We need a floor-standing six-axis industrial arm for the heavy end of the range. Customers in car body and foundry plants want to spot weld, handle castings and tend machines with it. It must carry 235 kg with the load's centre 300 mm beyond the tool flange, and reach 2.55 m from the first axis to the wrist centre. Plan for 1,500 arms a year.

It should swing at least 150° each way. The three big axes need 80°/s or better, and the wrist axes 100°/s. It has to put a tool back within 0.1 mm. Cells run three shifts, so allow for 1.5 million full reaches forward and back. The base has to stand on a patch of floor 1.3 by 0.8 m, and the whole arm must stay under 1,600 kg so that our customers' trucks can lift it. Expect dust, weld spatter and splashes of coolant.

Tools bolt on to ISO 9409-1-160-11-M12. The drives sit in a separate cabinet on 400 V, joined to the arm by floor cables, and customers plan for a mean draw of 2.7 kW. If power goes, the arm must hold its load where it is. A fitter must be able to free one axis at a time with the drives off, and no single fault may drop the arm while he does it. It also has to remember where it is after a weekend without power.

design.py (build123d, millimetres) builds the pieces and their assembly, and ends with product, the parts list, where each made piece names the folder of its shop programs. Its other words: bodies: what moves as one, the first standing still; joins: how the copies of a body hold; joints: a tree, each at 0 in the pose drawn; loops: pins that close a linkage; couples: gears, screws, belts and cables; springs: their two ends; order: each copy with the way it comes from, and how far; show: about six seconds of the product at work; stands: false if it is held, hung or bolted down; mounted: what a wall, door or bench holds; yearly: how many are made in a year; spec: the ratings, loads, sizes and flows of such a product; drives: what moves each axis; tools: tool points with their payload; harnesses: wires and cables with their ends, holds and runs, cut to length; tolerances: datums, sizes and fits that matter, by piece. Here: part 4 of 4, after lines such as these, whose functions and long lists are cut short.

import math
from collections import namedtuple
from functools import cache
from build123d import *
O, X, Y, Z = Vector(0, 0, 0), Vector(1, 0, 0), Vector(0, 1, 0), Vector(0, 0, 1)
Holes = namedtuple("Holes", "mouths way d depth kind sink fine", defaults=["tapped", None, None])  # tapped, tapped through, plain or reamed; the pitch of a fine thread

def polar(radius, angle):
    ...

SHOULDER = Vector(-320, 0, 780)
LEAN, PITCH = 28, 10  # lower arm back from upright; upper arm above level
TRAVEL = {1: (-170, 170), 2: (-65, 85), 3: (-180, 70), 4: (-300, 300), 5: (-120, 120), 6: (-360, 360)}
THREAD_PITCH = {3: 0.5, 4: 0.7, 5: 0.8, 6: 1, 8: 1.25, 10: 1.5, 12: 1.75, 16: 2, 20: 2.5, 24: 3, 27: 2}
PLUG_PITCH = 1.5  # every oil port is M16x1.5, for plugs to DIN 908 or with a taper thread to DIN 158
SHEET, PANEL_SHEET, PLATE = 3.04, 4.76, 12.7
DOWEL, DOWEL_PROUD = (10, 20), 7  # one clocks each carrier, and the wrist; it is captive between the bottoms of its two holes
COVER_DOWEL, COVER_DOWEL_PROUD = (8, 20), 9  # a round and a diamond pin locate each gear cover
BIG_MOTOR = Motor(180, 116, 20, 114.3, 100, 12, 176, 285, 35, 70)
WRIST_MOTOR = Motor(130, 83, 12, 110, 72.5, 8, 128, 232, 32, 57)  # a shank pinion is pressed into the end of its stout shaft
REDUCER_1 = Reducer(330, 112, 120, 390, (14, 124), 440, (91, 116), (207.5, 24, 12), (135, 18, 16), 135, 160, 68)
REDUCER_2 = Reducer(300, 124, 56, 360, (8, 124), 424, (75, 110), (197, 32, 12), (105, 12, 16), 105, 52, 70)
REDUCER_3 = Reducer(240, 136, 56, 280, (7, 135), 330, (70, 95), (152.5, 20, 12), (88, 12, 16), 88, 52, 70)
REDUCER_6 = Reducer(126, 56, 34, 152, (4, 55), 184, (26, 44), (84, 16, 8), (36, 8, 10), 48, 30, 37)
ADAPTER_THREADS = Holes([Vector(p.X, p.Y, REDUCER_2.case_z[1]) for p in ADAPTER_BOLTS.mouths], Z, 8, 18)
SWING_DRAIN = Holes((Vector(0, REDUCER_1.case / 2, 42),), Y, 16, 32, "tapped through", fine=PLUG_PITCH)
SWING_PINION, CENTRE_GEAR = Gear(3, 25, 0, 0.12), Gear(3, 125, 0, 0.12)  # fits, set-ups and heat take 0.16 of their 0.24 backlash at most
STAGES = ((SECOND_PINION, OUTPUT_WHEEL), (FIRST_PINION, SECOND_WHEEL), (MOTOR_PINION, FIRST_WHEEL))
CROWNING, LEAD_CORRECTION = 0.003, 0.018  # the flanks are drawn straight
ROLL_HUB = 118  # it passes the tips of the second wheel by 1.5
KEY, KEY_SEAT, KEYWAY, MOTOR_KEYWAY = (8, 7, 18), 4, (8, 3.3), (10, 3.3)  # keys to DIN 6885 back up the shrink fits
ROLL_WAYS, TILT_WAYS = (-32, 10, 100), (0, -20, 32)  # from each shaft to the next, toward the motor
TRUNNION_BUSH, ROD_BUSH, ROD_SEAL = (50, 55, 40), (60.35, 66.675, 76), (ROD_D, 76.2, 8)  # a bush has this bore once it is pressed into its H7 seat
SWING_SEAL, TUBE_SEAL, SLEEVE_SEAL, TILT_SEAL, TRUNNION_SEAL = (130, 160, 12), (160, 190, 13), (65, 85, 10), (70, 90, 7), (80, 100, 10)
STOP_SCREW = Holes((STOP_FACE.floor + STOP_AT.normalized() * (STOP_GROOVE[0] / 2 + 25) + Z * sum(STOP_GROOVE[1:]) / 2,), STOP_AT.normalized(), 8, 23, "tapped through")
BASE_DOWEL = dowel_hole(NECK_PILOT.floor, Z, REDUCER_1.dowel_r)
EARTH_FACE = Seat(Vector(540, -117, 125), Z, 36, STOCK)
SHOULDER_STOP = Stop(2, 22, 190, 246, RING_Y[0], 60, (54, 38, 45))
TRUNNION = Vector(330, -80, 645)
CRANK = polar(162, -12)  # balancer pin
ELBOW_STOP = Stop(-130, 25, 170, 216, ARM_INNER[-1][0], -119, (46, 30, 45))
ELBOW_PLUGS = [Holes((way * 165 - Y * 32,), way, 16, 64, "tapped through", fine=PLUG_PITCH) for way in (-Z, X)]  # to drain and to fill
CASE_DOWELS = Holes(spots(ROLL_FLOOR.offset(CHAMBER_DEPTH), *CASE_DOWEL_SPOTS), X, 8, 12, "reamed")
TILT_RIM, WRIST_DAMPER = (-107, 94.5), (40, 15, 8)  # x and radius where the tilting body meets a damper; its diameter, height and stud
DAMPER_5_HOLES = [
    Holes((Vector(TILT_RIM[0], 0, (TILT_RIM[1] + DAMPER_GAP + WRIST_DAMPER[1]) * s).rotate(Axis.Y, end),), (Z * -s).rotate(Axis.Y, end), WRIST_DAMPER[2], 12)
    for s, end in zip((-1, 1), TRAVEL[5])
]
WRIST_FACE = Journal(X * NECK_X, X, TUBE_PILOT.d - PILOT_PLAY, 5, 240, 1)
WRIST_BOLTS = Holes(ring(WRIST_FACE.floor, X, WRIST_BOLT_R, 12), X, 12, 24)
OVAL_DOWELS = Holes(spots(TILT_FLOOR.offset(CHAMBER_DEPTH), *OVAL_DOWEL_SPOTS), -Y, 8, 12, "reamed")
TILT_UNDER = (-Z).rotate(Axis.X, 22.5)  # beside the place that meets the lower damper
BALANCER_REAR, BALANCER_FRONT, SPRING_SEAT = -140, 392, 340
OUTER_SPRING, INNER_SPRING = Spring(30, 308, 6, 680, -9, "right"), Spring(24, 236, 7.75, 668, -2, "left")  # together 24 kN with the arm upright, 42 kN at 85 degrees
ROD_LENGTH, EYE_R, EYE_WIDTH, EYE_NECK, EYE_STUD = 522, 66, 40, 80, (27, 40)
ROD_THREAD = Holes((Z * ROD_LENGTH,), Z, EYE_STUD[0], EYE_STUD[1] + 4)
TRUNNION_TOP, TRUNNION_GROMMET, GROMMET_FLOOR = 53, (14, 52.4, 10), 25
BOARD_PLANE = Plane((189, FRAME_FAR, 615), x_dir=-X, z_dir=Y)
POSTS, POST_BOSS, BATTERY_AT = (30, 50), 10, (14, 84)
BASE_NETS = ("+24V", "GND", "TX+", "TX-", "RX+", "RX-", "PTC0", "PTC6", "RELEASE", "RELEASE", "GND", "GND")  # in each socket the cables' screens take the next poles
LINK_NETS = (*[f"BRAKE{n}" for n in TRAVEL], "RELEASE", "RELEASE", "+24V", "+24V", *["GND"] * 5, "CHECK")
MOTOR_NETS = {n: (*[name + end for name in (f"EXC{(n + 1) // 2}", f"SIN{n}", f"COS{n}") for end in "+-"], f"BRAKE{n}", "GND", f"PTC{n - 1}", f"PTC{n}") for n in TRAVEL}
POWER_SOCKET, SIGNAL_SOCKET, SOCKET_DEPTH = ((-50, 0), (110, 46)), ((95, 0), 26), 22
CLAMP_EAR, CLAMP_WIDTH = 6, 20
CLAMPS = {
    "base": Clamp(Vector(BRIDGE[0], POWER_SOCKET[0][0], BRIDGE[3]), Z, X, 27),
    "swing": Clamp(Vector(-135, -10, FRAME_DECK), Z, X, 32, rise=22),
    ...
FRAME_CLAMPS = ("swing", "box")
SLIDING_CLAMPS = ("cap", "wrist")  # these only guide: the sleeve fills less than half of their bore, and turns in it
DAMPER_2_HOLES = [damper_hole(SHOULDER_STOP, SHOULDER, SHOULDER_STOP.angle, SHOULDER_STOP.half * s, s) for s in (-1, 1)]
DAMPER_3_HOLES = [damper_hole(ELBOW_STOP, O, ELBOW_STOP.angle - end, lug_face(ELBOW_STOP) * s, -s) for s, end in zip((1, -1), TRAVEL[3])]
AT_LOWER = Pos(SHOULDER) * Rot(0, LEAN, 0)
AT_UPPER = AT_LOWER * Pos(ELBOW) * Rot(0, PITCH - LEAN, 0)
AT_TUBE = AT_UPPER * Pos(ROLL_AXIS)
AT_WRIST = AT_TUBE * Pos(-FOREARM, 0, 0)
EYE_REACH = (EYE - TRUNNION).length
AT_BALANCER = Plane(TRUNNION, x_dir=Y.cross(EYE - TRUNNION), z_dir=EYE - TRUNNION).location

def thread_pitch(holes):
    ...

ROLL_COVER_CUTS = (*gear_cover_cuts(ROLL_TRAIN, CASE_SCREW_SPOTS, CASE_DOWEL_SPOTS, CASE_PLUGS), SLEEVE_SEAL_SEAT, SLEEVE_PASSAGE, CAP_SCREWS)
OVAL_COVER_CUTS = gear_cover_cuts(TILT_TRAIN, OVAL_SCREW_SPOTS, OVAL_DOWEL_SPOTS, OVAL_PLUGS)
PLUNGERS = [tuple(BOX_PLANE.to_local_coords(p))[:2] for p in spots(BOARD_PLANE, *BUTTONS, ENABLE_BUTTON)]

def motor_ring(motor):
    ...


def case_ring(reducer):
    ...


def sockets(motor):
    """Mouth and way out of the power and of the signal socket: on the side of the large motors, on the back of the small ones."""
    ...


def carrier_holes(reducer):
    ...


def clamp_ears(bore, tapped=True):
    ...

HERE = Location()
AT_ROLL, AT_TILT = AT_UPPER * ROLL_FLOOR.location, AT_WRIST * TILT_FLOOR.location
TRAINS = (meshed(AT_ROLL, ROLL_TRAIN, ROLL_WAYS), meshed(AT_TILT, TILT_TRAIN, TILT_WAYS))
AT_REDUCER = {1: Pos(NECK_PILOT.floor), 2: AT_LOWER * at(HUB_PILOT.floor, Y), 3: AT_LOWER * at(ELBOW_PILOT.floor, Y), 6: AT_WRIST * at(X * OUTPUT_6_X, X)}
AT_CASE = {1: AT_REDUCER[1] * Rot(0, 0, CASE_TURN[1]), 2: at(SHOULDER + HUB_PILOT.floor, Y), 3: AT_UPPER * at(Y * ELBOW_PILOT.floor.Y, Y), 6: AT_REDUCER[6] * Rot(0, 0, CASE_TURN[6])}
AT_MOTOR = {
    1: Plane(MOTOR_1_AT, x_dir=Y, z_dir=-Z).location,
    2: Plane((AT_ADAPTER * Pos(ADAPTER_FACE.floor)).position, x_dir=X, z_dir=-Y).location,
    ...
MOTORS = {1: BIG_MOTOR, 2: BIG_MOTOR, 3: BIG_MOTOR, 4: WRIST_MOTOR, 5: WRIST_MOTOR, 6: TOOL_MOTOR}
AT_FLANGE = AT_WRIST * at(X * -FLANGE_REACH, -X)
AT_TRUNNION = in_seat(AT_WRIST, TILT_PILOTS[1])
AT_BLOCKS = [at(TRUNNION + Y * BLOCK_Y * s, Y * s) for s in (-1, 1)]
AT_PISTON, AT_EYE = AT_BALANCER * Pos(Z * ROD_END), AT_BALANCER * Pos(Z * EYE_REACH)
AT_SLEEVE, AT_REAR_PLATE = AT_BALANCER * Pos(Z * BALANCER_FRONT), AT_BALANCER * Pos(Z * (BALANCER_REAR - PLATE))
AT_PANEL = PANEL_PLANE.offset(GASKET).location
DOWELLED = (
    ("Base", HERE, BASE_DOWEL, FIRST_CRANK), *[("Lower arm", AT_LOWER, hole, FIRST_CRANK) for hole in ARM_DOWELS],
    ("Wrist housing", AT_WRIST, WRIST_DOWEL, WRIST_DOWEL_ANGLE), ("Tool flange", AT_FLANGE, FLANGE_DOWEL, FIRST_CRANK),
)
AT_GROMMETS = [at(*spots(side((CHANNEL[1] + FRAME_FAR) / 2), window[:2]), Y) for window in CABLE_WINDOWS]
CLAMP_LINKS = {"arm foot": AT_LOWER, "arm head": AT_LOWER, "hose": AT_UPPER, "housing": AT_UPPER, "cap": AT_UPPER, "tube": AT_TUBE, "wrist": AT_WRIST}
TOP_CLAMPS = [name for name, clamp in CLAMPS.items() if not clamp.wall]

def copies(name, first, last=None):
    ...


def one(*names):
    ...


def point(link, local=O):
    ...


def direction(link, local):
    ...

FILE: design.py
def made(material, finish, *names, **more):
    return {name: {"folder": name.lower().replace(" ", "_"), "material": material, "finish": finish, **more} for name in names}


def threads(holes):
    return [{"male": False, "d": holes.d, "pitch": thread_pitch(holes), "from": list(p), "to": list(p - holes.way * holes.depth)} for p in holes.mouths]


def stud(d, length, start=0, fine=None):
    return [{"male": True, "d": d, "pitch": fine or THREAD_PITCH[d], "from": [0, 0, start], "to": [0, 0, start - length]}]


def unit(name, bought, finish="steel", **parts):
    """The parts of one bought unit, each with its grams."""
    return {f"{name} {part.replace('_', ' ')}": {"bought": bought, "material": "steel", "finish": finish if k == 0 else "steel", "grams": grams} for k, (part, grams) in enumerate(parts.items())}


def motor_parts(name, n):
    return [f"{name} motor {part}-{n}" for part in ("stator", "brake", "resolver", "rotor")]


def rings(name, *numbers):
    return [f"{name} bearing {ring_name} ring-{n}" for n in numbers or (1,) for ring_name in ("outer", "inner")]


def clamped(name):
    """A clamp that is screwed down from above, and its two screws."""
    k = 2 * TOP_CLAMPS.index(name)
    return [f"{name.capitalize()} clamp-1", *copies("Clamp screw", k + 1, k + 2)]


WHITE = "#ecebe8 paint"
# Grade 12.9 at the reducers and hubs, else 8.8. Each thread gets locking compound, which also seals it; each joint face that holds oil gets flange sealant
SCREWS = {
    "ISO4762": {
        "Earth": "M6x8", "Socket": "M4x10", "Swing carrier": "M16x60", "Swing case": "M12x50", "Main motor": "M12x40", "Shoulder case": "M12x60",
        "Shoulder carrier": "M16x60", "Keeper": "M12x20", "Sleeve": "M10x30", "Piston": "M12x45", "Rear plate": "M12x30", "Balancer cap": "M6x10",
        "Eye pin": "M8x20", "Block": "M16x60", "Elbow carrier": "M16x60", "Elbow case": "M12x50", "Roll wheel": "M10x55", "Tilt wheel": "M12x60",
        "Wrist motor": "M8x25", "Gear cover": "M8x25", "Cable cap": "M6x16", "Wrist": "M12x40", "Trunnion": "M6x30", "Cable cover": "M6x20",
        "Flange case": "M8x35", "Tool flange": "M10x25", "Board": "M3x8", "Battery": "M3x8", "Clamp": "M6x16", "Adapter": "M8x35",
        "Damper": "M8x20", "Guard": "M6x25",
    },
    "ISO7380": {"Lid": "M6x16", "Connector plate": "M6x16", "Bottom plate": "M6x16", "Board cover": "M6x16", "Arm clamp": "M6x25", "Tube clamp": "M6x35"},
    "ISO4026": {"Stop pin": "M8x25"},
}
REDUCERS = {"Swing": REDUCER_1, "Shoulder": REDUCER_2, "Elbow": REDUCER_3, "Flange": REDUCER_6}
SEALS = {"Swing seal": SWING_SEAL, "Tube seal": TUBE_SEAL, "Sleeve seal": SLEEVE_SEAL, "Tilt seal": TILT_SEAL, "Trunnion seal": TRUNNION_SEAL, "Rod seal": ROD_SEAL}
PIECES = {
    **made("ductile iron", WHITE, "Base", "Frame", "Lower arm", "Arm housing", "Arm tube", "Wrist housing", "Tilt body", "Balancer housing", "Trunnion block", "Guide sleeve"),
    **made("ductile iron", "blackened steel", "Piston"),
    **made("aluminium A356", WHITE, "Roll cover", "Oval cover", "Cable cap", "Cable cover", "Motor adapter"),
    **made("steel DC01", WHITE, "Base lid", "Bottom plate", "Board cover", "Balancer cap"),
    **made("structural steel S355", WHITE, "Rear plate", "Connector plate", "Button guard"),
    **made("foam", "black rubber", "Lid gasket", "Connector gasket", "Board gasket"),  # closed cells
    **made("case-hardening steel 16MnCr5", "steel", "Swing pinion", "First shaft", "First wheel", "Second shaft", "Second wheel", "Roll wheel", "Tilt wheel"),
    **made("alloy steel 42CrMo4", "steel", "Tool flange", "Tilt trunnion", "Eye pin"),
    **made("steel C45", "blackened steel", "Eye spacer"),
    **made("alloy steel 42CrMo4", WHITE, "Shoulder shaft"),
    **made("alloy steel 42CrMo4", WHITE, "Rod eye", threads=stud(EYE_STUD[0], EYE_STUD[1] - 5, -EYE_NECK - 5)),
    **made("hardened shaft steel", "chrome", "Piston rod", threads=threads(ROD_THREAD)),
    **made("alloy steel 42CrMo4", "zinc steel", "Stop pin"),
    **made("spring steel", "blackened steel", "Outer spring", "Inner spring"),
    **made("PA6", "black plastic", "Cable tube", "Roll liner"),
    **made("FR4", "green plastic", "Measurement board", "Brake board"),
    **unit("Main motor", "AC servo motor 400 V 6.7 kW, 32 / 95 Nm, 4000 rpm, with resolver and 24 V brake of 45 Nm", WHITE, stator=17500, rotor=7400, brake=3800, resolver=300),
    **unit("Wrist motor", f"AC servo motor 400 V 2.5 kW, 12 / 36 Nm, 4000 rpm, with ground shank pinion (crowned {CROWNING}, lead corrected {LEAD_CORRECTION}), resolver and 24 V brake of 18 Nm", WHITE, stator=6700, rotor=3400, brake=1400, resolver=200),
    **unit("Flange motor", "AC servo motor 400 V 1.2 kW, 5.7 / 16 Nm, 5000 rpm, IP67, with resolver and 24 V brake of 9 Nm", "dark grey paint", stator=4300, rotor=1400, brake=1100, resolver=200),
    **unit("Swing reducer", "hollow cycloidal reducer made to order, 3100 / 7800 Nm, ratio 35.6, with main seal and centre gear", "grey paint", case=31000, carrier=49000, centre_gear=13000),
    **unit("Shoulder reducer", "cycloidal reducer made to order, 7000 Nm at a mean 7.5 rpm (5700 at 15) / 15000 Nm, ratio 261, with main seal", WHITE, case=37000, carrier=45000, input_gear=450),
    **unit("Elbow reducer", "cycloidal reducer made to order, 6000 Nm at a mean 7.5 rpm (4900 at 15) / 12250 Nm, ratio 261, with main seal", "grey paint", case=22000, carrier=35000, input_gear=450),
    **unit("Flange reducer", "cycloidal reducer made to order, 650 / 1600 Nm, ratio 141, with main seal", WHITE, case=4300, carrier=4500, input_gear=70),
    **unit("Shaft bearing", "taper roller bearing 30205, 25x52x16.25", outer_ring=52, inner_ring=98),
    **unit("Tilt bearing", "taper roller bearing 32914, 70x100x20", outer_ring=170, inner_ring=320),
    **unit("Front bearing", "taper roller bearing 32928, 140x190x32", outer_ring=900, inner_ring=1650),
    **unit("Rear bearing", "taper roller bearing 32922, 110x150x25", outer_ring=450, inner_ring=800),
    **unit("Cheek bearing", "sealed spherical roller bearing BS2-2212 C3, 60x110x34", outer_ring=500, inner_ring=800),
    **unit("Eye bearing", "sealed spherical roller bearing BS2-2210, 50x90x28", outer_ring=270, inner_ring=430),
    **{f"{name} screw": {"bought": f"{standard} {size}"} for standard, sizes in SCREWS.items() for name, size in sizes.items()},
    **{name: {"bought": "lip seal {:g}x{:g}x{:g} FKM".format(*size), "material": "rubber FKM", "finish": "black rubber", "grams": round(size[1] * size[2] / 18)} for name, size in SEALS.items()},
    **{f"{name.capitalize()} clamp": {"bought": f"saddle cable clamp {c.bore}" + ", tapped" * (c.wall > 0), "material": "aluminium", "finish": "aluminium", "grams": 2 * c.bore, "threads": threads(clamp_ears(c.bore)) * (c.wall > 0)} for name, c in CLAMPS.items()},
    **{f"{name.capitalize()} clamp": {"bought": f"sliding cable clamp {CLAMPS[name].bore}, polyamide", "material": "PA6", "finish": "black plastic", "grams": 24} for name in SLIDING_CLAMPS},
    **{f"{name} motor O-ring": {"bought": f"ORING {motor_ring(motor)}x3"} for name, motor in (("Main", BIG_MOTOR), ("Wrist", WRIST_MOTOR))},
    **{f"{name} case O-ring": {"bought": f"ORING {case_ring(reducer):g}x3"} for name, reducer in REDUCERS.items() if name != "Shoulder"},
    **{f"{name} shim": {"bought": f"shim ring {size}, from a set of 0.3 to 0.7", "material": "steel", "finish": "steel", "grams": grams} for name, size, grams in (("Shaft", "45x52", 2), ("Tilt", "70x80", 5), ("Tube", f"110x{ROLL_HUB}", 6))},
    "Friction shim": {"bought": "diamond-coated friction shim 68x0.2, friction 0.5", "material": "steel", "finish": "nickel", "grams": 4},
    "Gasket spacer": {"bought": "spacer ring 6.4x9x2", "material": "steel", "finish": "zinc steel", "grams": 0.5},
    **{name: {"bought": f"slit cable grommet {size} EPDM", "material": "rubber EPDM", "finish": "black rubber", "grams": grams} for name, size, grams in (("Grommet", "80x22", 85), ("Motors grommet", "54x22", 42), ("Trunnion grommet", "52x14", 23))},
    "Guide pin": {"bought": "ISO2338 10x70", "finish": "zinc steel"},
    "Wheel dowel": {"bought": "ISO2338 10x28"},
    "Cover dowel": {"bought": "ISO2338 {}x{}".format(*COVER_DOWEL)},
    **{name: {"bought": "hardened diamond locating pin {}x{}, shank ground to p6".format(*size), "material": "steel", "finish": "steel", "grams": grams} for name, size, grams in (("Cover diamond pin", COVER_DOWEL, 6), ("Joint dowel", DOWEL, 10))},
    "Key": {"bought": "parallel key DIN 6885 A {}x{}x{}".format(*KEY), "material": "steel", "finish": "steel", "grams": 7},
    "Keeper washer": {"bought": "washer ISO 7094, 13.5x44x4", "material": "steel", "finish": "zinc steel", "grams": 43},
    "Eye pin washer": {"bought": "washer ISO 7094, 9x28x3", "material": "steel", "finish": "zinc steel", "grams": 13},
    "Eye circlip": {"bought": "internal circlip 90x3 to DIN 472", "material": "spring steel", "finish": "blackened steel", "grams": 36, "flexible": True},
    "Rod bush": {"bought": "PTFE-lined wrapped plain bearing bush 2 3/8 x 2 5/8 x 3 inch", "material": "bronze", "finish": "bronze", "grams": 400},
    "Trunnion bush": {"bought": "wrapped plain bearing bush 50x55x40", "material": "bronze", "finish": "bronze", "grams": 130},
    "Oil plug": {"bought": f"oil plug M16x{PLUG_PITCH} with O-ring", "material": "steel", "finish": "zinc steel", "grams": 24, "threads": stud(16, 12, fine=PLUG_PITCH)},
    "Taper plug": {"bought": f"oil plug M16x{PLUG_PITCH} with taper thread and sealant", "material": "steel", "finish": "zinc steel", "grams": 16, "threads": stud(16, 12, fine=PLUG_PITCH)},
    "Grease nipple": {"bought": "grease nipple DIN 71412 M6", "material": "steel", "finish": "zinc steel", "grams": 3, "threads": stud(6, 6)},
    **{f"{name} damper": {"bought": "polyurethane buffer {}x{}x{}, 95 Shore A, on a steel foot".format(*stop.damper), "material": "rubber", "finish": "black rubber", "grams": grams} for name, stop, grams in (("Shoulder", SHOULDER_STOP, 210), ("Elbow", ELBOW_STOP, 140))},
    "Wrist damper": {"bought": "polyurethane buffer {}x{}, 95 Shore A, with M{} stud".format(*WRIST_DAMPER), "material": "rubber", "finish": "black rubber", "grams": 42, "threads": stud(8, 10)},
    **{name: {"bought": f"hexagon spacer M3x{n}, male and female", "material": "brass", "finish": "brass", "grams": n // 5, "threads": stud(3, 6) + threads(Holes([Z * n], Z, 3, 8))} for name, n in zip(("Lower post", "Upper post"), POSTS)},
    "Battery": {"bought": "primary battery pack 7.2 V 2.6 Ah with fuse and leads", "material": "PVC", "finish": "blue plastic", "grams": 45},
    "Button cap": {"bought": "sealing boot 12 with plunger, 3 mm stroke", "material": "silicone", "finish": "black rubber", "grams": 3},
    "Power socket": {"bought": "modular heavy-duty bulkhead socket, 500 V, 12 poles of 40 A, 12 of 16 A, earth and a frame with 6 screen clamps", "material": "aluminium", "finish": "grey paint", "grams": 380},
    "Signal socket": {"bought": "M23 bulkhead socket, 16 poles, with screen clamp", "material": "brass", "finish": "nickel", "grams": 70},
}
for name in ("Swing", "Elbow", "Flange"):
    PIECES[f"{name} reducer carrier"]["threads"] = threads(carrier_holes(REDUCERS[name]))
PIECES["Swing reducer case"]["threads"] = threads(SWING_DRAIN)
PIECES["Shoulder reducer case"]["threads"] = threads(ADAPTER_THREADS)
for name in ("Wrist", "Arm clamp", "Tube clamp", "Block", "Rear plate", "Lid", "Flange case"):
    PIECES[f"{name} screw"]["finish"] = "zinc steel"

# Each pinion shaft: its body, its piece, which train, and the number of its key
SHAFTS = [(f"{axis} {name.lower()} shaft", name, t + 1, 2 * t + k + 1) for t, axis in enumerate(("roll", "tilt")) for k, name in enumerate(("Second", "First"))]
BODIES = {
    "base": one("Base"),
    "frame": [
        *one("Frame", "Swing reducer case", "Swing case O-ring", "Swing seal", "Shoulder reducer case", "Shoulder shaft", "Cheek bearing inner ring", "Keeper washer", "Keeper screw"),
        *one("Measurement board", "Brake board", "Battery", "Board gasket", "Board cover", "Grommet", "Motors grommet"), *copies("Gasket spacer", 17, 22), *copies("Lower post", 4), *copies("Upper post", 4), *copies("Board screw", 4),
        *copies("Battery screw", 2), *copies("Button cap", len(PLUNGERS)), "Button guard-1", *copies("Guard screw", 2), *copies("Board cover screw", 4), *copies("Swing case screw", 24), *copies("Shoulder case screw", 32),
        *motor_parts("Main", 1)[:3], *motor_parts("Main", 2)[:3], *copies("Main motor O-ring", 2), *copies("Main motor screw", 8), *copies("Taper plug", 3), *copies("Oil plug", 5, 6),
        "Motor adapter-1", *copies("Adapter screw", 12), *copies("Shoulder damper", 2), *copies("Damper screw", 2), *copies("Trunnion block", 2), *copies("Trunnion bush", 2), *copies("Grease nipple", 2), *copies("Block screw", 4),
        *clamped("swing"), *clamped("box"),
    ],
    "lower arm": [
        *one("Lower arm", "Shoulder reducer carrier", "Elbow reducer carrier", "Cheek bearing outer ring", "Eye bearing inner ring", "Eye spacer", "Eye pin", "Eye pin washer", "Eye pin screw", "Arm foot clamp", "Arm head clamp"),
        *copies("Shoulder carrier screw", 12), *copies("Elbow carrier screw", 12), *copies("Arm clamp screw", 4), *copies("Joint dowel", 2, 3),
    ],
    "arm housing": [
        *one("Arm housing", "Elbow reducer case", "Elbow case O-ring", "Front bearing outer ring", "Rear bearing outer ring", "Tube seal", "Roll cover", "Sleeve seal", "Cable cap", "Wrist motor O-ring"),
        *copies("Elbow case screw", 20), *motor_parts("Main", 3)[:3], "Main motor O-ring-3", *copies("Main motor screw", 9, 12),
        *motor_parts("Wrist", 1)[:3], *copies("Wrist motor screw", 4), *copies("Shaft bearing outer ring", 4), *copies("Gear cover screw", 10), *one("Cover dowel", "Cover diamond pin"),
        *copies("Elbow damper", 2), *copies("Damper screw", 3, 4), *copies("Oil plug", 2), *copies("Taper plug", 4, 5), *copies("Shaft shim", 2), *copies("Cable cap screw", 4), *clamped("hose"), *clamped("housing"), *clamped("cap"),
    ],
    "forearm": [
        *one("Arm tube", "Front bearing inner ring", "Rear bearing inner ring", "Tube shim", "Roll wheel", "Roll liner", "Wheel dowel", "Wrist housing", "Oval cover", "Cable cover", "Tube clamp"),
        *copies("Roll wheel screw", 11), *copies("Wrist screw", 12), *motor_parts("Wrist", 2)[:3], "Wrist motor O-ring-2", *copies("Wrist motor screw", 5, 8),
        *copies("Shaft bearing outer ring", 5, 8), *copies("Tilt bearing outer ring", 2), *copies("Tilt seal", 2), *copies("Gear cover screw", 11, 20),
        "Cover dowel-2", "Cover diamond pin-2", *copies("Oil plug", 3, 4), *copies("Shaft shim", 3, 4), *copies("Wrist damper", 2), *copies("Cable cover screw", 6), *copies("Tube clamp screw", 2),
        "Trunnion seal-1", "Joint dowel-4", *clamped("wrist"),
    ],
    "tilt body": [
        *one("Tilt body", "Tilt wheel", "Tilt trunnion", "Tilt shim", "Friction shim", "Flange reducer case", "Flange case O-ring"), "Oil plug-7", "Wheel dowel-2", *copies("Tilt wheel screw", 5), *copies("Trunnion screw", 6),
        *copies("Tilt bearing inner ring", 2), *motor_parts("Flange", 1)[:3], "Wrist motor O-ring-3", *copies("Wrist motor screw", 9, 12), *copies("Flange case screw", 16),
        "Trunnion grommet-1", "Taper plug-6",
    ],
    "flange": [*one("Tool flange", "Flange reducer carrier"), *copies("Tool flange screw", 8), "Joint dowel-5"],
    "balancer": [*one("Balancer housing", "Guide sleeve", "Rod bush", "Rod seal", "Rear plate", "Balancer cap", "Outer spring", "Inner spring"), *copies("Sleeve screw", 6), *copies("Rear plate screw", 8), *copies("Balancer cap screw", 4)],
    "balancer rod": [*one("Piston rod", "Piston", "Rod eye", "Eye bearing outer ring", "Eye circlip"), *copies("Piston screw", 3)],
    "centre gear": one("Swing reducer centre gear"),
    "rotor 1": one("Main motor rotor", "Swing pinion"),
    "rotor 2": ["Main motor rotor-2", "Shoulder reducer input gear-1"],
    "rotor 3": ["Main motor rotor-3", "Elbow reducer input gear-1"],
    "rotor 4": ["Wrist motor rotor-1"],
    "rotor 5": ["Wrist motor rotor-2"],
    "rotor 6": one("Flange motor rotor", "Flange reducer input gear"),
    **{body: [f"{name} shaft-{t}", f"{name} wheel-{t}", f"Key-{k}", *copies("Shaft bearing inner ring", 2 * k - 1, 2 * k)] for body, name, t, k in SHAFTS},
}

# Wheels, the gears on the motor shafts and the large inner rings go on hot, and the large outer rings go in cold
PRESSED = [
    *[(pin, "Base-1") for pin in copies("Guide pin", 4)], one("Swing seal", "Frame"), one("Swing pinion", "Main motor rotor"),
    *[BODIES[f"rotor {n}"] for n in (2, 3, 6)], one("Cheek bearing outer ring", "Lower arm"),
    one("Eye bearing outer ring", "Rod eye"), one("Eye bearing inner ring", "Eye pin"), one("Rod bush", "Guide sleeve"), one("Rod seal", "Guide sleeve"),
    *[(f"Trunnion bush-{n}", f"Trunnion block-{n}") for n in (1, 2)], one("Tube seal", "Arm housing"), one("Sleeve seal", "Roll cover"),
    *[one(f"{end} bearing outer ring", "Arm housing") for end in ("Front", "Rear")], one("Front bearing inner ring", "Arm tube"), one("Trunnion seal", "Wrist housing"), one("Trunnion grommet", "Tilt trunnion"),
    *[(f"Joint dowel-{n}", f"{piece}-1") for n, (piece, *_) in enumerate(DOWELLED, 1)],
    *[(f"Tilt {part}-{n}", "Wrist housing-1") for part in ("seal", "bearing outer ring") for n in (1, 2)], one("Tilt bearing inner ring", "Tilt wheel"), ("Tilt bearing inner ring-2", "Tilt trunnion-1"),
    one("Wheel dowel", "Arm tube"), ("Wheel dowel-2", "Tilt body-1"), *[(f"Cover {pin}-{n}", housing) for pin in ("dowel", "diamond pin") for n, housing in enumerate(one("Arm housing", "Wrist housing"), 1)],
    *[(f"{name} wheel-{t}", f"{name} shaft-{t}") for _, name, t, _ in SHAFTS],
    *[(f"Shaft bearing inner ring-{2 * k - n}", f"{name} shaft-{t}") for _, name, t, k in SHAFTS for n in (0, 1)],
    *[(f"Shaft bearing outer ring-{n + 1}", f"{piece}-1") for n, piece in enumerate(["Arm housing", "Roll cover"] * 2 + ["Wrist housing", "Oval cover"] * 2)],
]


def hinge(name, on, moves, link, way=Z, travel=None, drawn=0):
    return {"name": name, "type": "hinge", "on": on, "moves": moves, "at": point(link), "axis": direction(link, way), **({"range": [t - drawn for t in travel]} if travel else {})}


def eye_reach(angle):
    """From the trunnions to the balancer's eye, with axis 2 at this angle."""
    return ((Pos(SHOULDER) * Rot(0, -angle, 0) * Pos(CRANK.X, TRUNNION.Y, CRANK.Y)).position - TRUNNION).length


JOINTS = [
    hinge("axis 1", "base", "frame", HERE, Z, TRAVEL[1]),
    hinge("axis 2", "frame", "lower arm", AT_LOWER, -Y, TRAVEL[2], -LEAN),
    hinge("axis 3", "lower arm", "arm housing", AT_UPPER, -Y, TRAVEL[3], LEAN - PITCH),
    hinge("axis 4", "arm housing", "forearm", AT_TUBE, X, TRAVEL[4]),
    hinge("axis 5", "forearm", "tilt body", AT_WRIST, -Y, TRAVEL[5]),
    hinge("axis 6", "tilt body", "flange", AT_FLANGE, Z, TRAVEL[6]),
    hinge("balancer swing", "frame", "balancer", AT_BALANCER, Y),
    {"name": "balancer stroke", "type": "slide", "on": "balancer", "moves": "balancer rod", "at": point(AT_SLEEVE), "axis": direction(AT_BALANCER, Z), "range": [math.floor(eye_reach(0) - EYE_REACH), math.ceil(eye_reach(TRAVEL[2][1]) - EYE_REACH)]},
    hinge("centre gear", "frame", "centre gear", AT_REDUCER[1]),
    *[hinge(f"rotor {n}", on, f"rotor {n}", AT_MOTOR[n]) for n, on in enumerate(("frame", "frame", "arm housing", "arm housing", "forearm", "tilt body"), 1)],
    *[hinge(body, ("arm housing", "forearm")[t - 1], body, TRAINS[t - 1][2 - k % 2]) for body, _, t, k in SHAFTS],
]

COUPLES = [
    {"follows": "centre gear", "drive": "axis 1", "ratio": -35.6, "between": one("Swing reducer centre gear", "Swing reducer carrier"), "unit": True},
    {"follows": "rotor 1", "drive": "centre gear", "ratio": CENTRE_GEAR.teeth / SWING_PINION.teeth, "between": one("Swing pinion", "Swing reducer centre gear")},
    *[{"follows": f"rotor {n}", "drive": f"axis {n}", "ratio": ratio, "between": one(f"{name} reducer input gear", f"{name} reducer carrier"), "unit": True} for n, name, ratio in ((2, "Shoulder", 261), (3, "Elbow", -261), (6, "Flange", 141))],
]
for t, axis in enumerate(("roll", "tilt"), 1):
    joints = (f"axis {t + 3}", f"{axis} second shaft", f"{axis} first shaft", f"rotor {t + 3}")
    meshes = ((f"Second shaft-{t}", f"{axis.capitalize()} wheel-1"), (f"First shaft-{t}", f"Second wheel-{t}"), (f"Wrist motor rotor-{t}", f"First wheel-{t}"))
    COUPLES += [{"follows": joints[k + 1], "drive": joints[k], "ratio": -wheel.teeth / pinion.teeth, "between": meshes[k]} for k, (pinion, wheel) in enumerate(STAGES)]


def put(names, link=HERE, way=Z, travel=100):
    return {"put": [names] if isinstance(names, str) else names, "from": direction(link, way), "travel": travel}


def lead(names, link, *moves):
    """A way in of several moves, from the piece's place outward."""
    return {"put": [names] if isinstance(names, str) else names, "path": [direction(link, move) for move in moves]}


def each(link, way, travel, *steps):
    return [put(names, link, way, travel) for names in steps]


def group(name, first, *steps):
    return {"group": name, "steps": [{"put": [first] if isinstance(first, str) else first}, *steps]}


def fit_clamps(*names):
    return [step for name in names for step in each(CLAMP_LINKS.get(name, HERE), CLAMPS[name].up, 40, clamped(name)[:1], clamped(name)[1:])]


def fit_dampers(name, link, holes, *screws):
    return [put(copy, link, hole.way, 60) for names in (copies(f"{name} damper", 2), screws) for copy, hole in zip(names, holes)]


def fit_reducer(axis, name, travel, *gears):
    """The O-ring goes into its groove, the reducer into its bore, and then the screws of its case."""
    parts = one(*[f"{name} reducer {part}" for part in ("case", "carrier", *gears)])
    screws = copies(f"{name} case screw", REDUCERS[name].case_bolts[1])
    return [group(f"reducer {axis}", parts, put(f"{name} case O-ring-1", AT_CASE[axis])), *each(AT_CASE[axis], -Z, travel, f"@reducer {axis}", screws)]


def fit_motor(axis, name, n, gear=None):
    size, k = "Main" if axis < 4 else "Wrist", (axis - 1) % 3
    return [
        group(f"motor {axis}", motor_parts(name, n), *each(AT_MOTOR[axis], Z, 100, f"{size} motor O-ring-{k + 1}", *([gear] if gear else []))),
        lead("@motor 1", HERE, Z * 90, Y * 250) if axis == 1 else put(f"@motor {axis}", AT_MOTOR[axis], -Z, 350),
        put(copies(f"{size} motor screw", 4 * k + 1, 4 * k + 4), AT_MOTOR[axis], -Z, 650 if axis == 1 else 350),
    ]


def fit_train(t, floor, wheel, cover, *cover_steps):
    """Each pinion shaft gets its wheel and both cones under a bench press; the two are lowered into their cups together, in mesh; then come the output wheel and the cover.
    A dial on the joint then reads the backlash; with cover and output wheel unscrewed, the shafts lift out of their cups for the next grade."""
    shafts = SHAFTS[2 * t - 2 : 2 * t]
    steps = [put(f"Shaft bearing outer ring-{2 * k - 1}", floor) for *_, k in shafts]
    for body, name, _, k in shafts:
        shaft = TRAINS[t - 1][2 - k % 2]
        cones = [put(cone, shaft, way, 40) for cone, way in zip(copies("Shaft bearing inner ring", 2 * k - 1, 2 * k), (-Z, Z))]
        steps.append(group(body, f"{name} shaft-{t}", put(f"Key-{k}", shaft, X, 30), put(f"{name} wheel-{t}", shaft, -Z if name == "Second" else Z, 70), *cones))
    second, first = [f"@{body}" for body, *_ in shafts]
    steps += [group(f"pinion shafts {t}", second, put(first, floor, polar(1, (ROLL_WAYS, TILT_WAYS)[t - 1][1]), 80)), put(f"@pinion shafts {t}", floor, Z, 120)]
    steps += each(floor, Z, 150, f"Wheel dowel-{t}", *wheel)
    steps.append(group(cover.lower(), f"{cover}-1", *[put(names, floor, -Z, 40) for n in (2 * t - 1, 2 * t) for names in (f"Shaft shim-{n}", f"Shaft bearing outer ring-{2 * n}")], *cover_steps))
    return steps + each(floor, Z, 80, [f"Cover dowel-{t}", f"Cover diamond pin-{t}"], f"@{cover.lower()}", copies("Gear cover screw", 10 * t - 9, 10 * t), copies("Oil plug", 2 * t - 1, 2 * t))


# The base stands on trestles until its bottom plate is on. Cups and cones of the joints' taper roller bearings go in as one
ORDER = [
    {"put": ["Base-1"]},
    *each(HERE, Z, 250, copies("Guide pin", 4), "Stop pin-1", "Earth screw-1", "Joint dowel-1"),
    put("Stop pin screw-1", HERE, STOP_SCREW.way),
    *fit_clamps("base"),
    group("frame", "Frame-1",
          put("Swing seal-1", HERE, -Z, 200), *fit_reducer(1, "Swing", 250, "centre gear"), put("Taper plug-3", AT_CASE[1], Y),
          *fit_dampers("Shoulder", HERE, DAMPER_2_HOLES, *copies("Damper screw", 2)), *each(HERE, Z, 650, "Cable tube-1", copies("Taper plug", 2))),
    put("@frame", HERE, Z, 150),
    put(copies("Swing carrier screw", 18), HERE, -Z, 250),
    *fit_clamps(*FRAME_CLAMPS),
    *fit_motor(1, "Main", 1, "Swing pinion-1"),
    *each(HERE, Y, 250, one("Shoulder reducer case", "Shoulder reducer carrier"), copies("Shoulder case screw", 32)),
    group("lower arm", "Lower arm-1", put(rings("Cheek"), HERE, -Y), put(copies("Joint dowel", 2, 3), HERE, Y),
          lead("Arm foot clamp-1", AT_LOWER, Y * -15, Z * -450),
          lead("Arm head clamp-1", AT_LOWER, Y * 30, Z * 160, Y * -150),
          put(copies("Arm clamp screw", 2), HERE, Y), put(copies("Arm clamp screw", 3, 4), HERE, -Y)),
    lead("@lower arm", HERE, Y * -(DOWEL_PROUD + 3), Vector(-300, 0, 520)),
    *each(HERE, Y, 250, copies("Shoulder carrier screw", 12), "Motor adapter-1", copies("Adapter screw", 12), copies("Oil plug", 5, 6)),
    *each(HERE, -Y, 200, "Shoulder shaft-1", "Keeper washer-1", "Keeper screw-1"),
    *fit_motor(2, "Main", 2, "Shoulder reducer input gear-1"),
    group("tilt body", "Tilt body-1",
          *fit_reducer(6, "Flange", 100), group("flange", "Tool flange-1", put("Joint dowel-5", AT_WRIST, X)),
          *each(AT_WRIST, -X, 100, "@flange", copies("Tool flange screw", 8)), put("Oil plug-7", AT_WRIST, Y), put("Taper plug-6", AT_WRIST, TILT_UNDER),
          *fit_motor(6, "Flange", 1, "Flange reducer input gear-1")),
    group("wrist", "Wrist housing-1", put("Joint dowel-4", AT_WRIST, X), *fit_dampers("Wrist", AT_WRIST, DAMPER_5_HOLES), put("@tilt body", AT_WRIST, -X, 260),
          put("Tilt seal-1", AT_WRIST, -Y, 120),
          group("trunnion", "Tilt trunnion-1", *each(AT_WRIST, -Y, 60, "Tilt shim-1", rings("Tilt", 2))),  # both cones of axis 5 are pressed on at the bench
          *each(AT_WRIST, Y, 120, "Tilt seal-2", "@trunnion", copies("Trunnion screw", 6), "Trunnion seal-1"),  # this bearing is packed with grease between its two seals
          *fit_clamps("wrist"),
          group("tilt wheel", "Tilt wheel-1", put(rings("Tilt", 1), AT_TILT, -Z, 60)),
          *fit_train(2, AT_TILT, ("Friction shim-1", "@tilt wheel", copies("Tilt wheel screw", 5)), "Oval cover"), *fit_motor(5, "Wrist", 2)),
    group("tube", "Arm tube-1", lead("Tube clamp-1", AT_TUBE, Y * 40, X * -160), put(copies("Tube clamp screw", 2), HERE, -Y), *each(AT_TUBE, X, 450, "Tube seal-1", rings("Front"))),
    group("upper arm", "Arm housing-1",
          put("@tube", AT_UPPER, -X, 450),  # a split washer behind the tube's shoulder presses the seal home
          put(rings("Rear"), AT_UPPER, X, 150),
          *fit_train(1, AT_ROLL, ("Tube shim-1", "Roll wheel-1", copies("Roll wheel screw", 11)), "Roll cover", put("Sleeve seal-1", AT_ROLL)), *fit_motor(4, "Wrist", 1), put("Roll liner-1", AT_ROLL, Z, 480),
          *fit_reducer(3, "Elbow", 180), *fit_dampers("Elbow", AT_UPPER, DAMPER_3_HOLES, *copies("Damper screw", 3, 4)),
          *fit_motor(3, "Main", 3, "Elbow reducer input gear-1"), *fit_clamps("hose", "housing", "cap"), *[put(f"Taper plug-{n}", AT_UPPER, plug.way) for n, plug in enumerate(ELBOW_PLUGS, 4)],
          put("@wrist", AT_UPPER, -X), *[lead(f"Wrist screw-{n}", AT_WRIST, X * 45, (p - WRIST_FACE.floor) * 3) for n, p in enumerate(WRIST_BOLTS.mouths, 1)]),
    put("@upper arm", HERE, Y, 100),
    put(copies("Elbow carrier screw", 12), HERE, -Y, 250),
    group("piston", "Piston rod-1", *each(AT_BALANCER, -Z, 80, "Piston-1", copies("Piston screw", 3))),
    group("eye", "Rod eye-1", *each(HERE, -Y, 100, rings("Eye"), "Eye circlip-1"), put("Eye spacer-1", HERE, Y)),  # grease holds the spacer in the eye
    *[group(f"block {n}", f"Trunnion block-{n}", put(f"Trunnion bush-{n}", place, -Z), put(f"Grease nipple-{n}", place)) for n, place in enumerate(AT_BLOCKS, 1)],
    group("balancer", "Balancer housing-1",  # a press holds the piston in until the rear plate is on
          *each(AT_BALANCER, Z, 220, "Guide sleeve-1", copies("Sleeve screw", 6), "Rod bush-1"),
          *each(AT_BALANCER, -Z, 620, "Outer spring-1", "Inner spring-1", "@piston", "Rear plate-1", copies("Rear plate screw", 8), "Balancer cap-1", copies("Balancer cap screw", 4)),
          *each(AT_BALANCER, Z, 100, "Rod seal-1", "@eye"), put("@block 1", HERE, -Y), put("@block 2", HERE, Y)),
    put("@balancer", AT_BALANCER, -Z, 600),  # with the arm upright, jack screws drawing the eye out to its pin, which goes in by the access hole
    put(copies("Block screw", 4), HERE, X, 62),
    lead("Eye pin-1", HERE, Y * -98, Z * -75, X * -500),
    *each(HERE, -Y, 28, "Eye pin washer-1", "Eye pin screw-1"),
    *each(HERE, Y, 130, "Battery-1", copies("Battery screw", 2), copies("Lower post", 4), "Measurement board-1", copies("Upper post", 4), "Brake board-1", copies("Board screw", 4)),
    *each(HERE, X, 130, "Connector gasket-1", copies("Gasket spacer", 11, 16), "Connector plate-1", copies("Connector plate screw", 6), one("Power socket", "Signal socket"), copies("Socket screw", 8)),
    put(one("Grommet", "Motors grommet", "Trunnion grommet"), HERE, Y, 130),
    *each(HERE, -Z, 80, "Bottom plate-1", copies("Bottom plate screw", 8)),
    *each(HERE, Z, 60, "Lid gasket-1", copies("Gasket spacer", 10), "Base lid-1", copies("Lid screw", 10)),
    *each(HERE, Y, 60, "Board gasket-1", copies("Gasket spacer", 17, 22), "Board cover-1", copies("Board cover screw", 4), copies("Button cap", len(PLUNGERS))),
    *each(HERE, Y, 60, "Button guard-1", copies("Guard screw", 2), "Cable cover-1", copies("Cable cover screw", 6)),
    *each(AT_UPPER, X, 120, "Cable cap-1", copies("Cable cap screw", 4)),
]


def in_bore(name, along=0):
    clamp = CLAMPS[name]
    return point(CLAMP_LINKS.get(name, HERE), clamp.foot + clamp.up * (clamp.bore / 2 + clamp.rise) + clamp.along * along)


def hold(name):
    return {"by": f"{name.capitalize()} clamp-1", "at": in_bore(name), "along": direction(CLAMP_LINKS.get(name, HERE), CLAMPS[name].along)}


def through(name):
    return [in_bore(name, CLAMP_WIDTH * s) for s in (1, -1)]


def motor_end(n, k):
    """Sealed metal plugs, 630 V for power, whose glands clamp the screen all round. Those of motor 6 get their shells once the cables are through the trunnion."""
    mouth, way = sockets(MOTORS[n])[k]
    plug = "M17 12" if k else "M23 6" if n < 4 else "M17 6"
    return {"on": MOTOR_COPIES[n][0], "by": plug, "at": point(AT_MOTOR[n], mouth), "out": direction(AT_MOTOR[n], way), "fitted_in_place": n == 6}


def grommet_hold(copy, place):
    return {"by": copy, "at": point(place), "along": direction(place, Z), "after": copy}


def by_way_of(link, *points):
    return [point(link, p) for p in points]


MOTOR_COPIES = dict(enumerate([motor_parts(*m) for m in (("Main", 1), ("Main", 2), ("Main", 3), ("Wrist", 1), ("Wrist", 2), ("Flange", 1))], 1))
COLOURS = ("white", "brown", "green", "yellow", "grey", "pink", "blue", "red", "black", "violet", "orange", "turquoise", "black", "black", "black", "white")
POWER_WIRES = {1: (4, 13), 2: (4, 20), 3: (4, 17), 4: (1.5, 7.5), 5: (1.5, 7.5), 6: (0.75, 4)}  # mm2 and amps
SIGNAL_AMPS = {"+24V": 1.2, "RELEASE": 1.9, "GND": 1.3, "CHECK": 0.01, **{f"BRAKE{n}": 0.8 if n < 4 else 0.45 for n in TRAVEL}}


def motor_cable(n):
    """Three phases and PE. The screen is earthed at the motor and on the power socket's screen frame."""
    size, amps = POWER_WIRES[n]
    cores = [[net, str(4 * n - 4 + k), str(k), colour, amps * (net != "PE")] for k, (net, colour) in enumerate(((f"U{n}", "brown"), (f"V{n}", "black"), (f"W{n}", "grey"), ("PE", "green-yellow")), 1)]
    return {"kind": f"4x{size} screened PTFE torsion robot cable 600 V, PUR jacket", "from": "power", "to": f"motor {n}", "cores": [*cores, ["PE", str(25 + n), "5", "screen", 0]]}


def signal_cable(socket, before, screen_pin, end, nets, d):
    """From a socket of the measurement board, with so many poles before its first. The screen ends on a pole of its own at both ends."""
    cores = [[net, str(before + k + 1), str(k + 1), COLOURS[k] + " 0.34 mm2" * (net in SIGNAL_AMPS), SIGNAL_AMPS.get(nets[6] if k == 7 else net, 0.05)] for k, net in enumerate(nets)]
    kind = f"{len(nets)}x0.14 screened twisted pairs, PTFE torsion robot cable 600 V, PUR jacket"
    return {"kind": kind, "d": d, "from": socket, "to": end, "cores": [*cores, ["SCREEN", str(screen_pin), str(len(nets) + 1), "screen", 0]]}


# Electrics. The drives, the contactors and the two-channel stop circuit stand in the cabinet; a stop cuts the drives and RELEASE, and the brakes close.
#   Motor phases: from the cabinet's six drives, 400 V, by the power socket and one screened, jacketed cable a motor; up to 20 A (43 A peak) on axes 1 to 3,
#     7.5 A (14 A) on axes 4 and 5, 4 A (9 A) on axis 6. PE goes to each motor, to both ends of these screens and to the base's earth screw.
#   +24V: from the cabinet by the signal socket, 1.2 A; it feeds the measurement board (9 V by U1, then 5 V and 3.3 V) and the brake board's buttons.
#   RELEASE: the cabinet's brake output, 24 V 3.8 A; diodes on the brake board pass it to each brake, on a pair of that motor's signal cable.
#     By hand, a brake is fed through two transistors in series, one on its own button and one on the enable button. While the brakes are closed,
#     U4 reads the rail between them (CHECK); if either is shorted or a button sticks, it tells the cabinet, which then won't start.
#   VBAT: the 7.2 V battery keeps the turn counts. On it the converters and the line driver are dead; U4 pulses the resolvers for 20 microseconds, 50 times
#     a second (1000 while a motor turns), and the comparators U12 to U14 give the quadrants: 0.3 mA, or a year. U4 measures the pack and warns.
#   Resolvers: excited in pairs by U8 to U10; the 16-bit converters U6 and U7 sample all twelve windings at once through RC filters, and U4 answers the cabinet by RS-422.
#   SCREEN: the signal cables' screens, earthed by their plugs' shells, and at the measurement board through its two lower brass posts.
#   Thermistors: all six in series, PTC0 to PTC6, back to the cabinet.
# The cables lie loose side by side in their sleeves. Between two holds, axis 1 twists them by 170 degrees a metre, axis 4 by 235 and axis 5 by 155.
HARNESSES = [
    {
        "name": "Arm",
        "after": "Socket screw-1",
        "ends": {
            "power": {"on": "Connector plate-1", "drawn": "Power socket-1", "by": "heavy-duty", "amps": 40, "at": point(AT_PANEL, (*POWER_SOCKET[0], PANEL_SHEET - SOCKET_DEPTH)), "out": [-1, 0, 0]},
            "signal": {"on": "Connector plate-1", "drawn": "Signal socket-1", "by": "M23 16", "at": point(AT_PANEL, (*SIGNAL_SOCKET[0], PANEL_SHEET - SOCKET_DEPTH)), "out": [-1, 0, 0]},
            "earth": {"on": "Earth screw-1", "by": "ring M6", "at": point(HERE, EARTH_FACE.floor), "out": [0, 1, 0], "row": [0, 0, 1]},
            **{f"J{k}": {"board": "Measurement board-1", "ref": f"J{k}"} for k in (1, 2, 3, 4)},
            **{f"{name} {n}": motor_end(n, k) for n in MOTORS for k, name in enumerate(("motor", "resolver"))},
        },
        "holds": {
            **{name: hold(name) for name in CLAMPS if name not in SLIDING_CLAMPS},
            "motors": grommet_hold("Motors grommet-1", AT_GROMMETS[0]),
            "grommet": grommet_hold("Grommet-1", AT_GROMMETS[1]),
            "trunnion": grommet_hold("Trunnion grommet-1", AT_TRUNNION * Pos(Z * (GROMMET_FLOOR + TRUNNION_GROMMET[2] / 2))),
        },
        "runs": [
            ["power", 150, "earth"],
            {"via": ["power", 145, "base"], "cover": "ties"},
            {"via": ["signal", 225, "base"], "cover": "ties"},
            {"via": ["base", 1020, [200, 0, 45], [50, 0, 90], [15, 0, 250], [5, -5, 390], [-55, -10, 455], "swing"], "cover": "braid"},
            {"via": ["swing", 242, [-65, 25, 452], [0, 50, 452], "box", 141, "grommet"], "cover": "sleeve"},
            *[["grommet", length, f"J{k}"] for k, length in enumerate((125, 115, 115, 125), 1)],
            {"via": ["swing", 215, [-235, 10, 449], "motors"], "cover": "sleeve"},
            *[["motors", length, end] for end, length in (("motor 1", 375), ("resolver 1", 415), ("motor 2", 455), ("resolver 2", 515))],
            {"via": ["swing", 688, [-250, -5, 520], [-305, 5, 720], "arm foot"], "cover": "sleeve"},
            {"via": ["arm foot", 765, *by_way_of(AT_LOWER, (-60, -70, 450), (-10, -230, 690)), "arm head"], "cover": "sleeve"},
            {"via": ["arm head", 890, *by_way_of(AT_UPPER, (53, -345, 56), (75, -350, 176), (33, -310, 271), (-57, -270, 324), (-137, -220, 341), (-207, -130, 348)), "hose"], "cover": "conduit 31"},
            {"via": ["hose", 650, *by_way_of(AT_UPPER, (-205, 130, 280), (-195, 160, 70), (-170, 165, -55)), "motor 3"], "cover": "sleeve"},
            {"via": ["hose", 700, *by_way_of(AT_UPPER, (-215, 145, 280), (-205, 190, 50), (-165, 212, -70)), "resolver 3"], "cover": "sleeve"},
            ["hose", 345, *by_way_of(AT_UPPER, (-200, 130, 335)), "motor 4"],
            ["hose", 310, *by_way_of(AT_UPPER, (-200, 110, 325)), "resolver 4"],
            {"via": ["hose", 225, "housing"], "cover": "braid"},
            {"via": ["housing", 1266, *by_way_of(AT_TUBE, (110, 92, 135), (210, 104, 148)), *through("cap"), *by_way_of(AT_TUBE, (255, 22, 32), (170, 0, 0), (-200, -5, 0)), "tube"], "cover": "sleeve"},
            ["tube", 425, *by_way_of(AT_WRIST, (450, -10, 0), (358, 60, 10), (346, 125, 11)), "motor 5"],
            ["tube", 440, *by_way_of(AT_WRIST, (450, -10, 20), (348, 60, 40), (336, 125, 44)), "resolver 5"],
            {"via": ["tube", 770, *by_way_of(AT_WRIST, (430, -10, 35), (330, 50, 66), (295, 125, 72), (240, 172, 58)), *through("wrist"), *by_way_of(AT_WRIST, (70, 190, 25), (15, 170, 4)), "trunnion"], "cover": "sleeve"},
            *[["trunnion", 150, *by_way_of(AT_WRIST, (8, 88, 4 * s), (45, 74, 5 * s), (82, 54, 14 * s)), end] for end, s in (("motor 6", 1), ("resolver 6", -1))],
        ],
        "wires": [["PE", "power.25", "earth.1", "4 mm2 green-yellow"]],
        "cables": [
            *map(motor_cable, MOTORS),
            signal_cable("J1", 0, len(BASE_NETS) + 1, "signal", BASE_NETS, 7.2),
            *[signal_cable(f"J{(n + 3) // 2}", 10 - 10 * (n % 2), 22 - n % 2, f"resolver {n}", nets, 6.6) for n, nets in MOTOR_NETS.items()],
        ],
    },
    {
        "name": "Brake link",
        "after": "Upper post-1",
        "ends": {"measurement": {"board": "Measurement board-1", "ref": "J5"}, "brake": {"board": "Brake board-1", "ref": "J1"}},
        "runs": [["measurement", 115, "brake"]],
        "wires": [[net, f"measurement.{k + 1}", f"brake.{k + 1}", f"AWG24 {COLOURS[k]}", SIGNAL_AMPS[net]] for k, net in enumerate(LINK_NETS)],
    },
    {
        "name": "Battery lead",
        "after": "Measurement board-1",
        "ends": {"pack": {"on": "Battery-1", "by": "lead", "at": point(BOARD_PLANE.location, (BATTERY_AT[0] + 16, BATTERY_AT[1] + 5, 17)), "out": [0, 1, 0], "row": [1, 0, 0]}, "board": {"board": "Measurement board-1", "ref": "J6"}},
        "runs": [["pack", 60, "board"]],
        "wires": [["VBAT", "pack.1", "board.1", "AWG26 red", 0.03], ["GND", "pack.2", "board.2", "AWG26 black", 0.03]],
    },
]

# These pin holes are reamed in one holding with the seats or the pilot that they locate, and their places are measured
PIN_POSITION = 0.05
PIN_HOLES = {"Base": BASE_DOWEL, "Arm housing": CASE_DOWELS, "Roll cover": ROLL_COVER_CUTS[2], "Wrist housing": OVAL_DOWELS, "Oval cover": OVAL_COVER_CUTS[2]}
TOLERANCES = {name: {"features": [{"at": point(HERE, mouth - holes.way * holes.depth / 2), "size": "H7", "position": PIN_POSITION} for mouth in holes.mouths]} for name, holes in PIN_HOLES.items()}

# Rated and peak torque at the joint in N m: the motor's, less 15% in a reducer or 7% in the spur gears, or what the gearing bears; and degrees a second.
# The balancer takes up to 6700 N m off axis 2, which is left with 6100 at most; axis 3 holds 5200 at most
DRIVES = {1: (3100, 7800, 100), 2: (7000, 15000, 90), 3: (6000, 12250, 90), 4: (1325, 2400, 170), 5: (1325, 2400, 120), 6: (650, 1600, 190)}

product = {
    "name": "Six-axis heavy payload industrial arm, 235 kg at 2.55 m",
    "yearly": 1500,
    "pieces": PIECES,
    "bodies": BODIES,
    "joins": [[*pair, "press"] for pair in PRESSED] + [[cap, "Board cover-1", "snap"] for cap in copies("Button cap", len(PLUNGERS))] + [[name, "Frame-1", "snap"] for name in one("Grommet", "Motors grommet")]
    + [["Roll liner-1", "Roll wheel-1", "snap"], ["Eye circlip-1", "Rod eye-1", "snap"], ["Cable tube-1", "Swing reducer carrier-1", "rests"]],
    "joints": JOINTS,
    "loops": [{"between": ["balancer rod", "lower arm"], "at": point(AT_EYE), "axis": [0, 1, 0]}],
    "couples": COUPLES,
    "springs": [{"copy": f"{name} spring-1", "from": ["balancer", point(AT_BALANCER, Z * SPRING_SEAT)], "to": ["balancer rod", point(AT_PISTON, Z * spring.seat)]} for name, spring in (("Outer", OUTER_SPRING), ("Inner", INNER_SPRING))],
    "drives": [{"joint": f"axis {n}", "by": MOTOR_COPIES[n][::3], "rated": rated, "peak": peak, "speed": speed, "brake": True} for n, (rated, peak, speed) in DRIVES.items()],
    "tools": [{"on": "Tool flange-1", "at": point(AT_FLANGE), "payload_kg": 235}],  # the load's centre may lie 300 beyond the flange
    "order": ORDER,
    "tolerances": TOLERANCES,
    "harnesses": HARNESSES,
    "show": [
        {"move": {"axis 1": -45, "axis 2": 68, "axis 3": 2, "axis 5": 30}, "seconds": 1.2},
        {"move": {"axis 2": 25, "axis 3": -25, "axis 5": 95, "axis 6": 180}, "seconds": 1.2},
        {"move": {"axis 1": 80, "axis 4": 180, "axis 5": -40, "axis 6": -90}, "seconds": 1.8},
        {"move": {"axis 2": 75, "axis 3": -15, "axis 6": -190}, "seconds": 1},
        {"move": {f"axis {n}": 0 for n in DRIVES}, "seconds": 1.6},
    ],
    "stands": False,
    "mounted": ["Base-1"],
    "spec": {"grams": 1450000, "volts": 400, "watts": 2700, "mates": [["Tool flange-1", "PCD 160"]]},
}
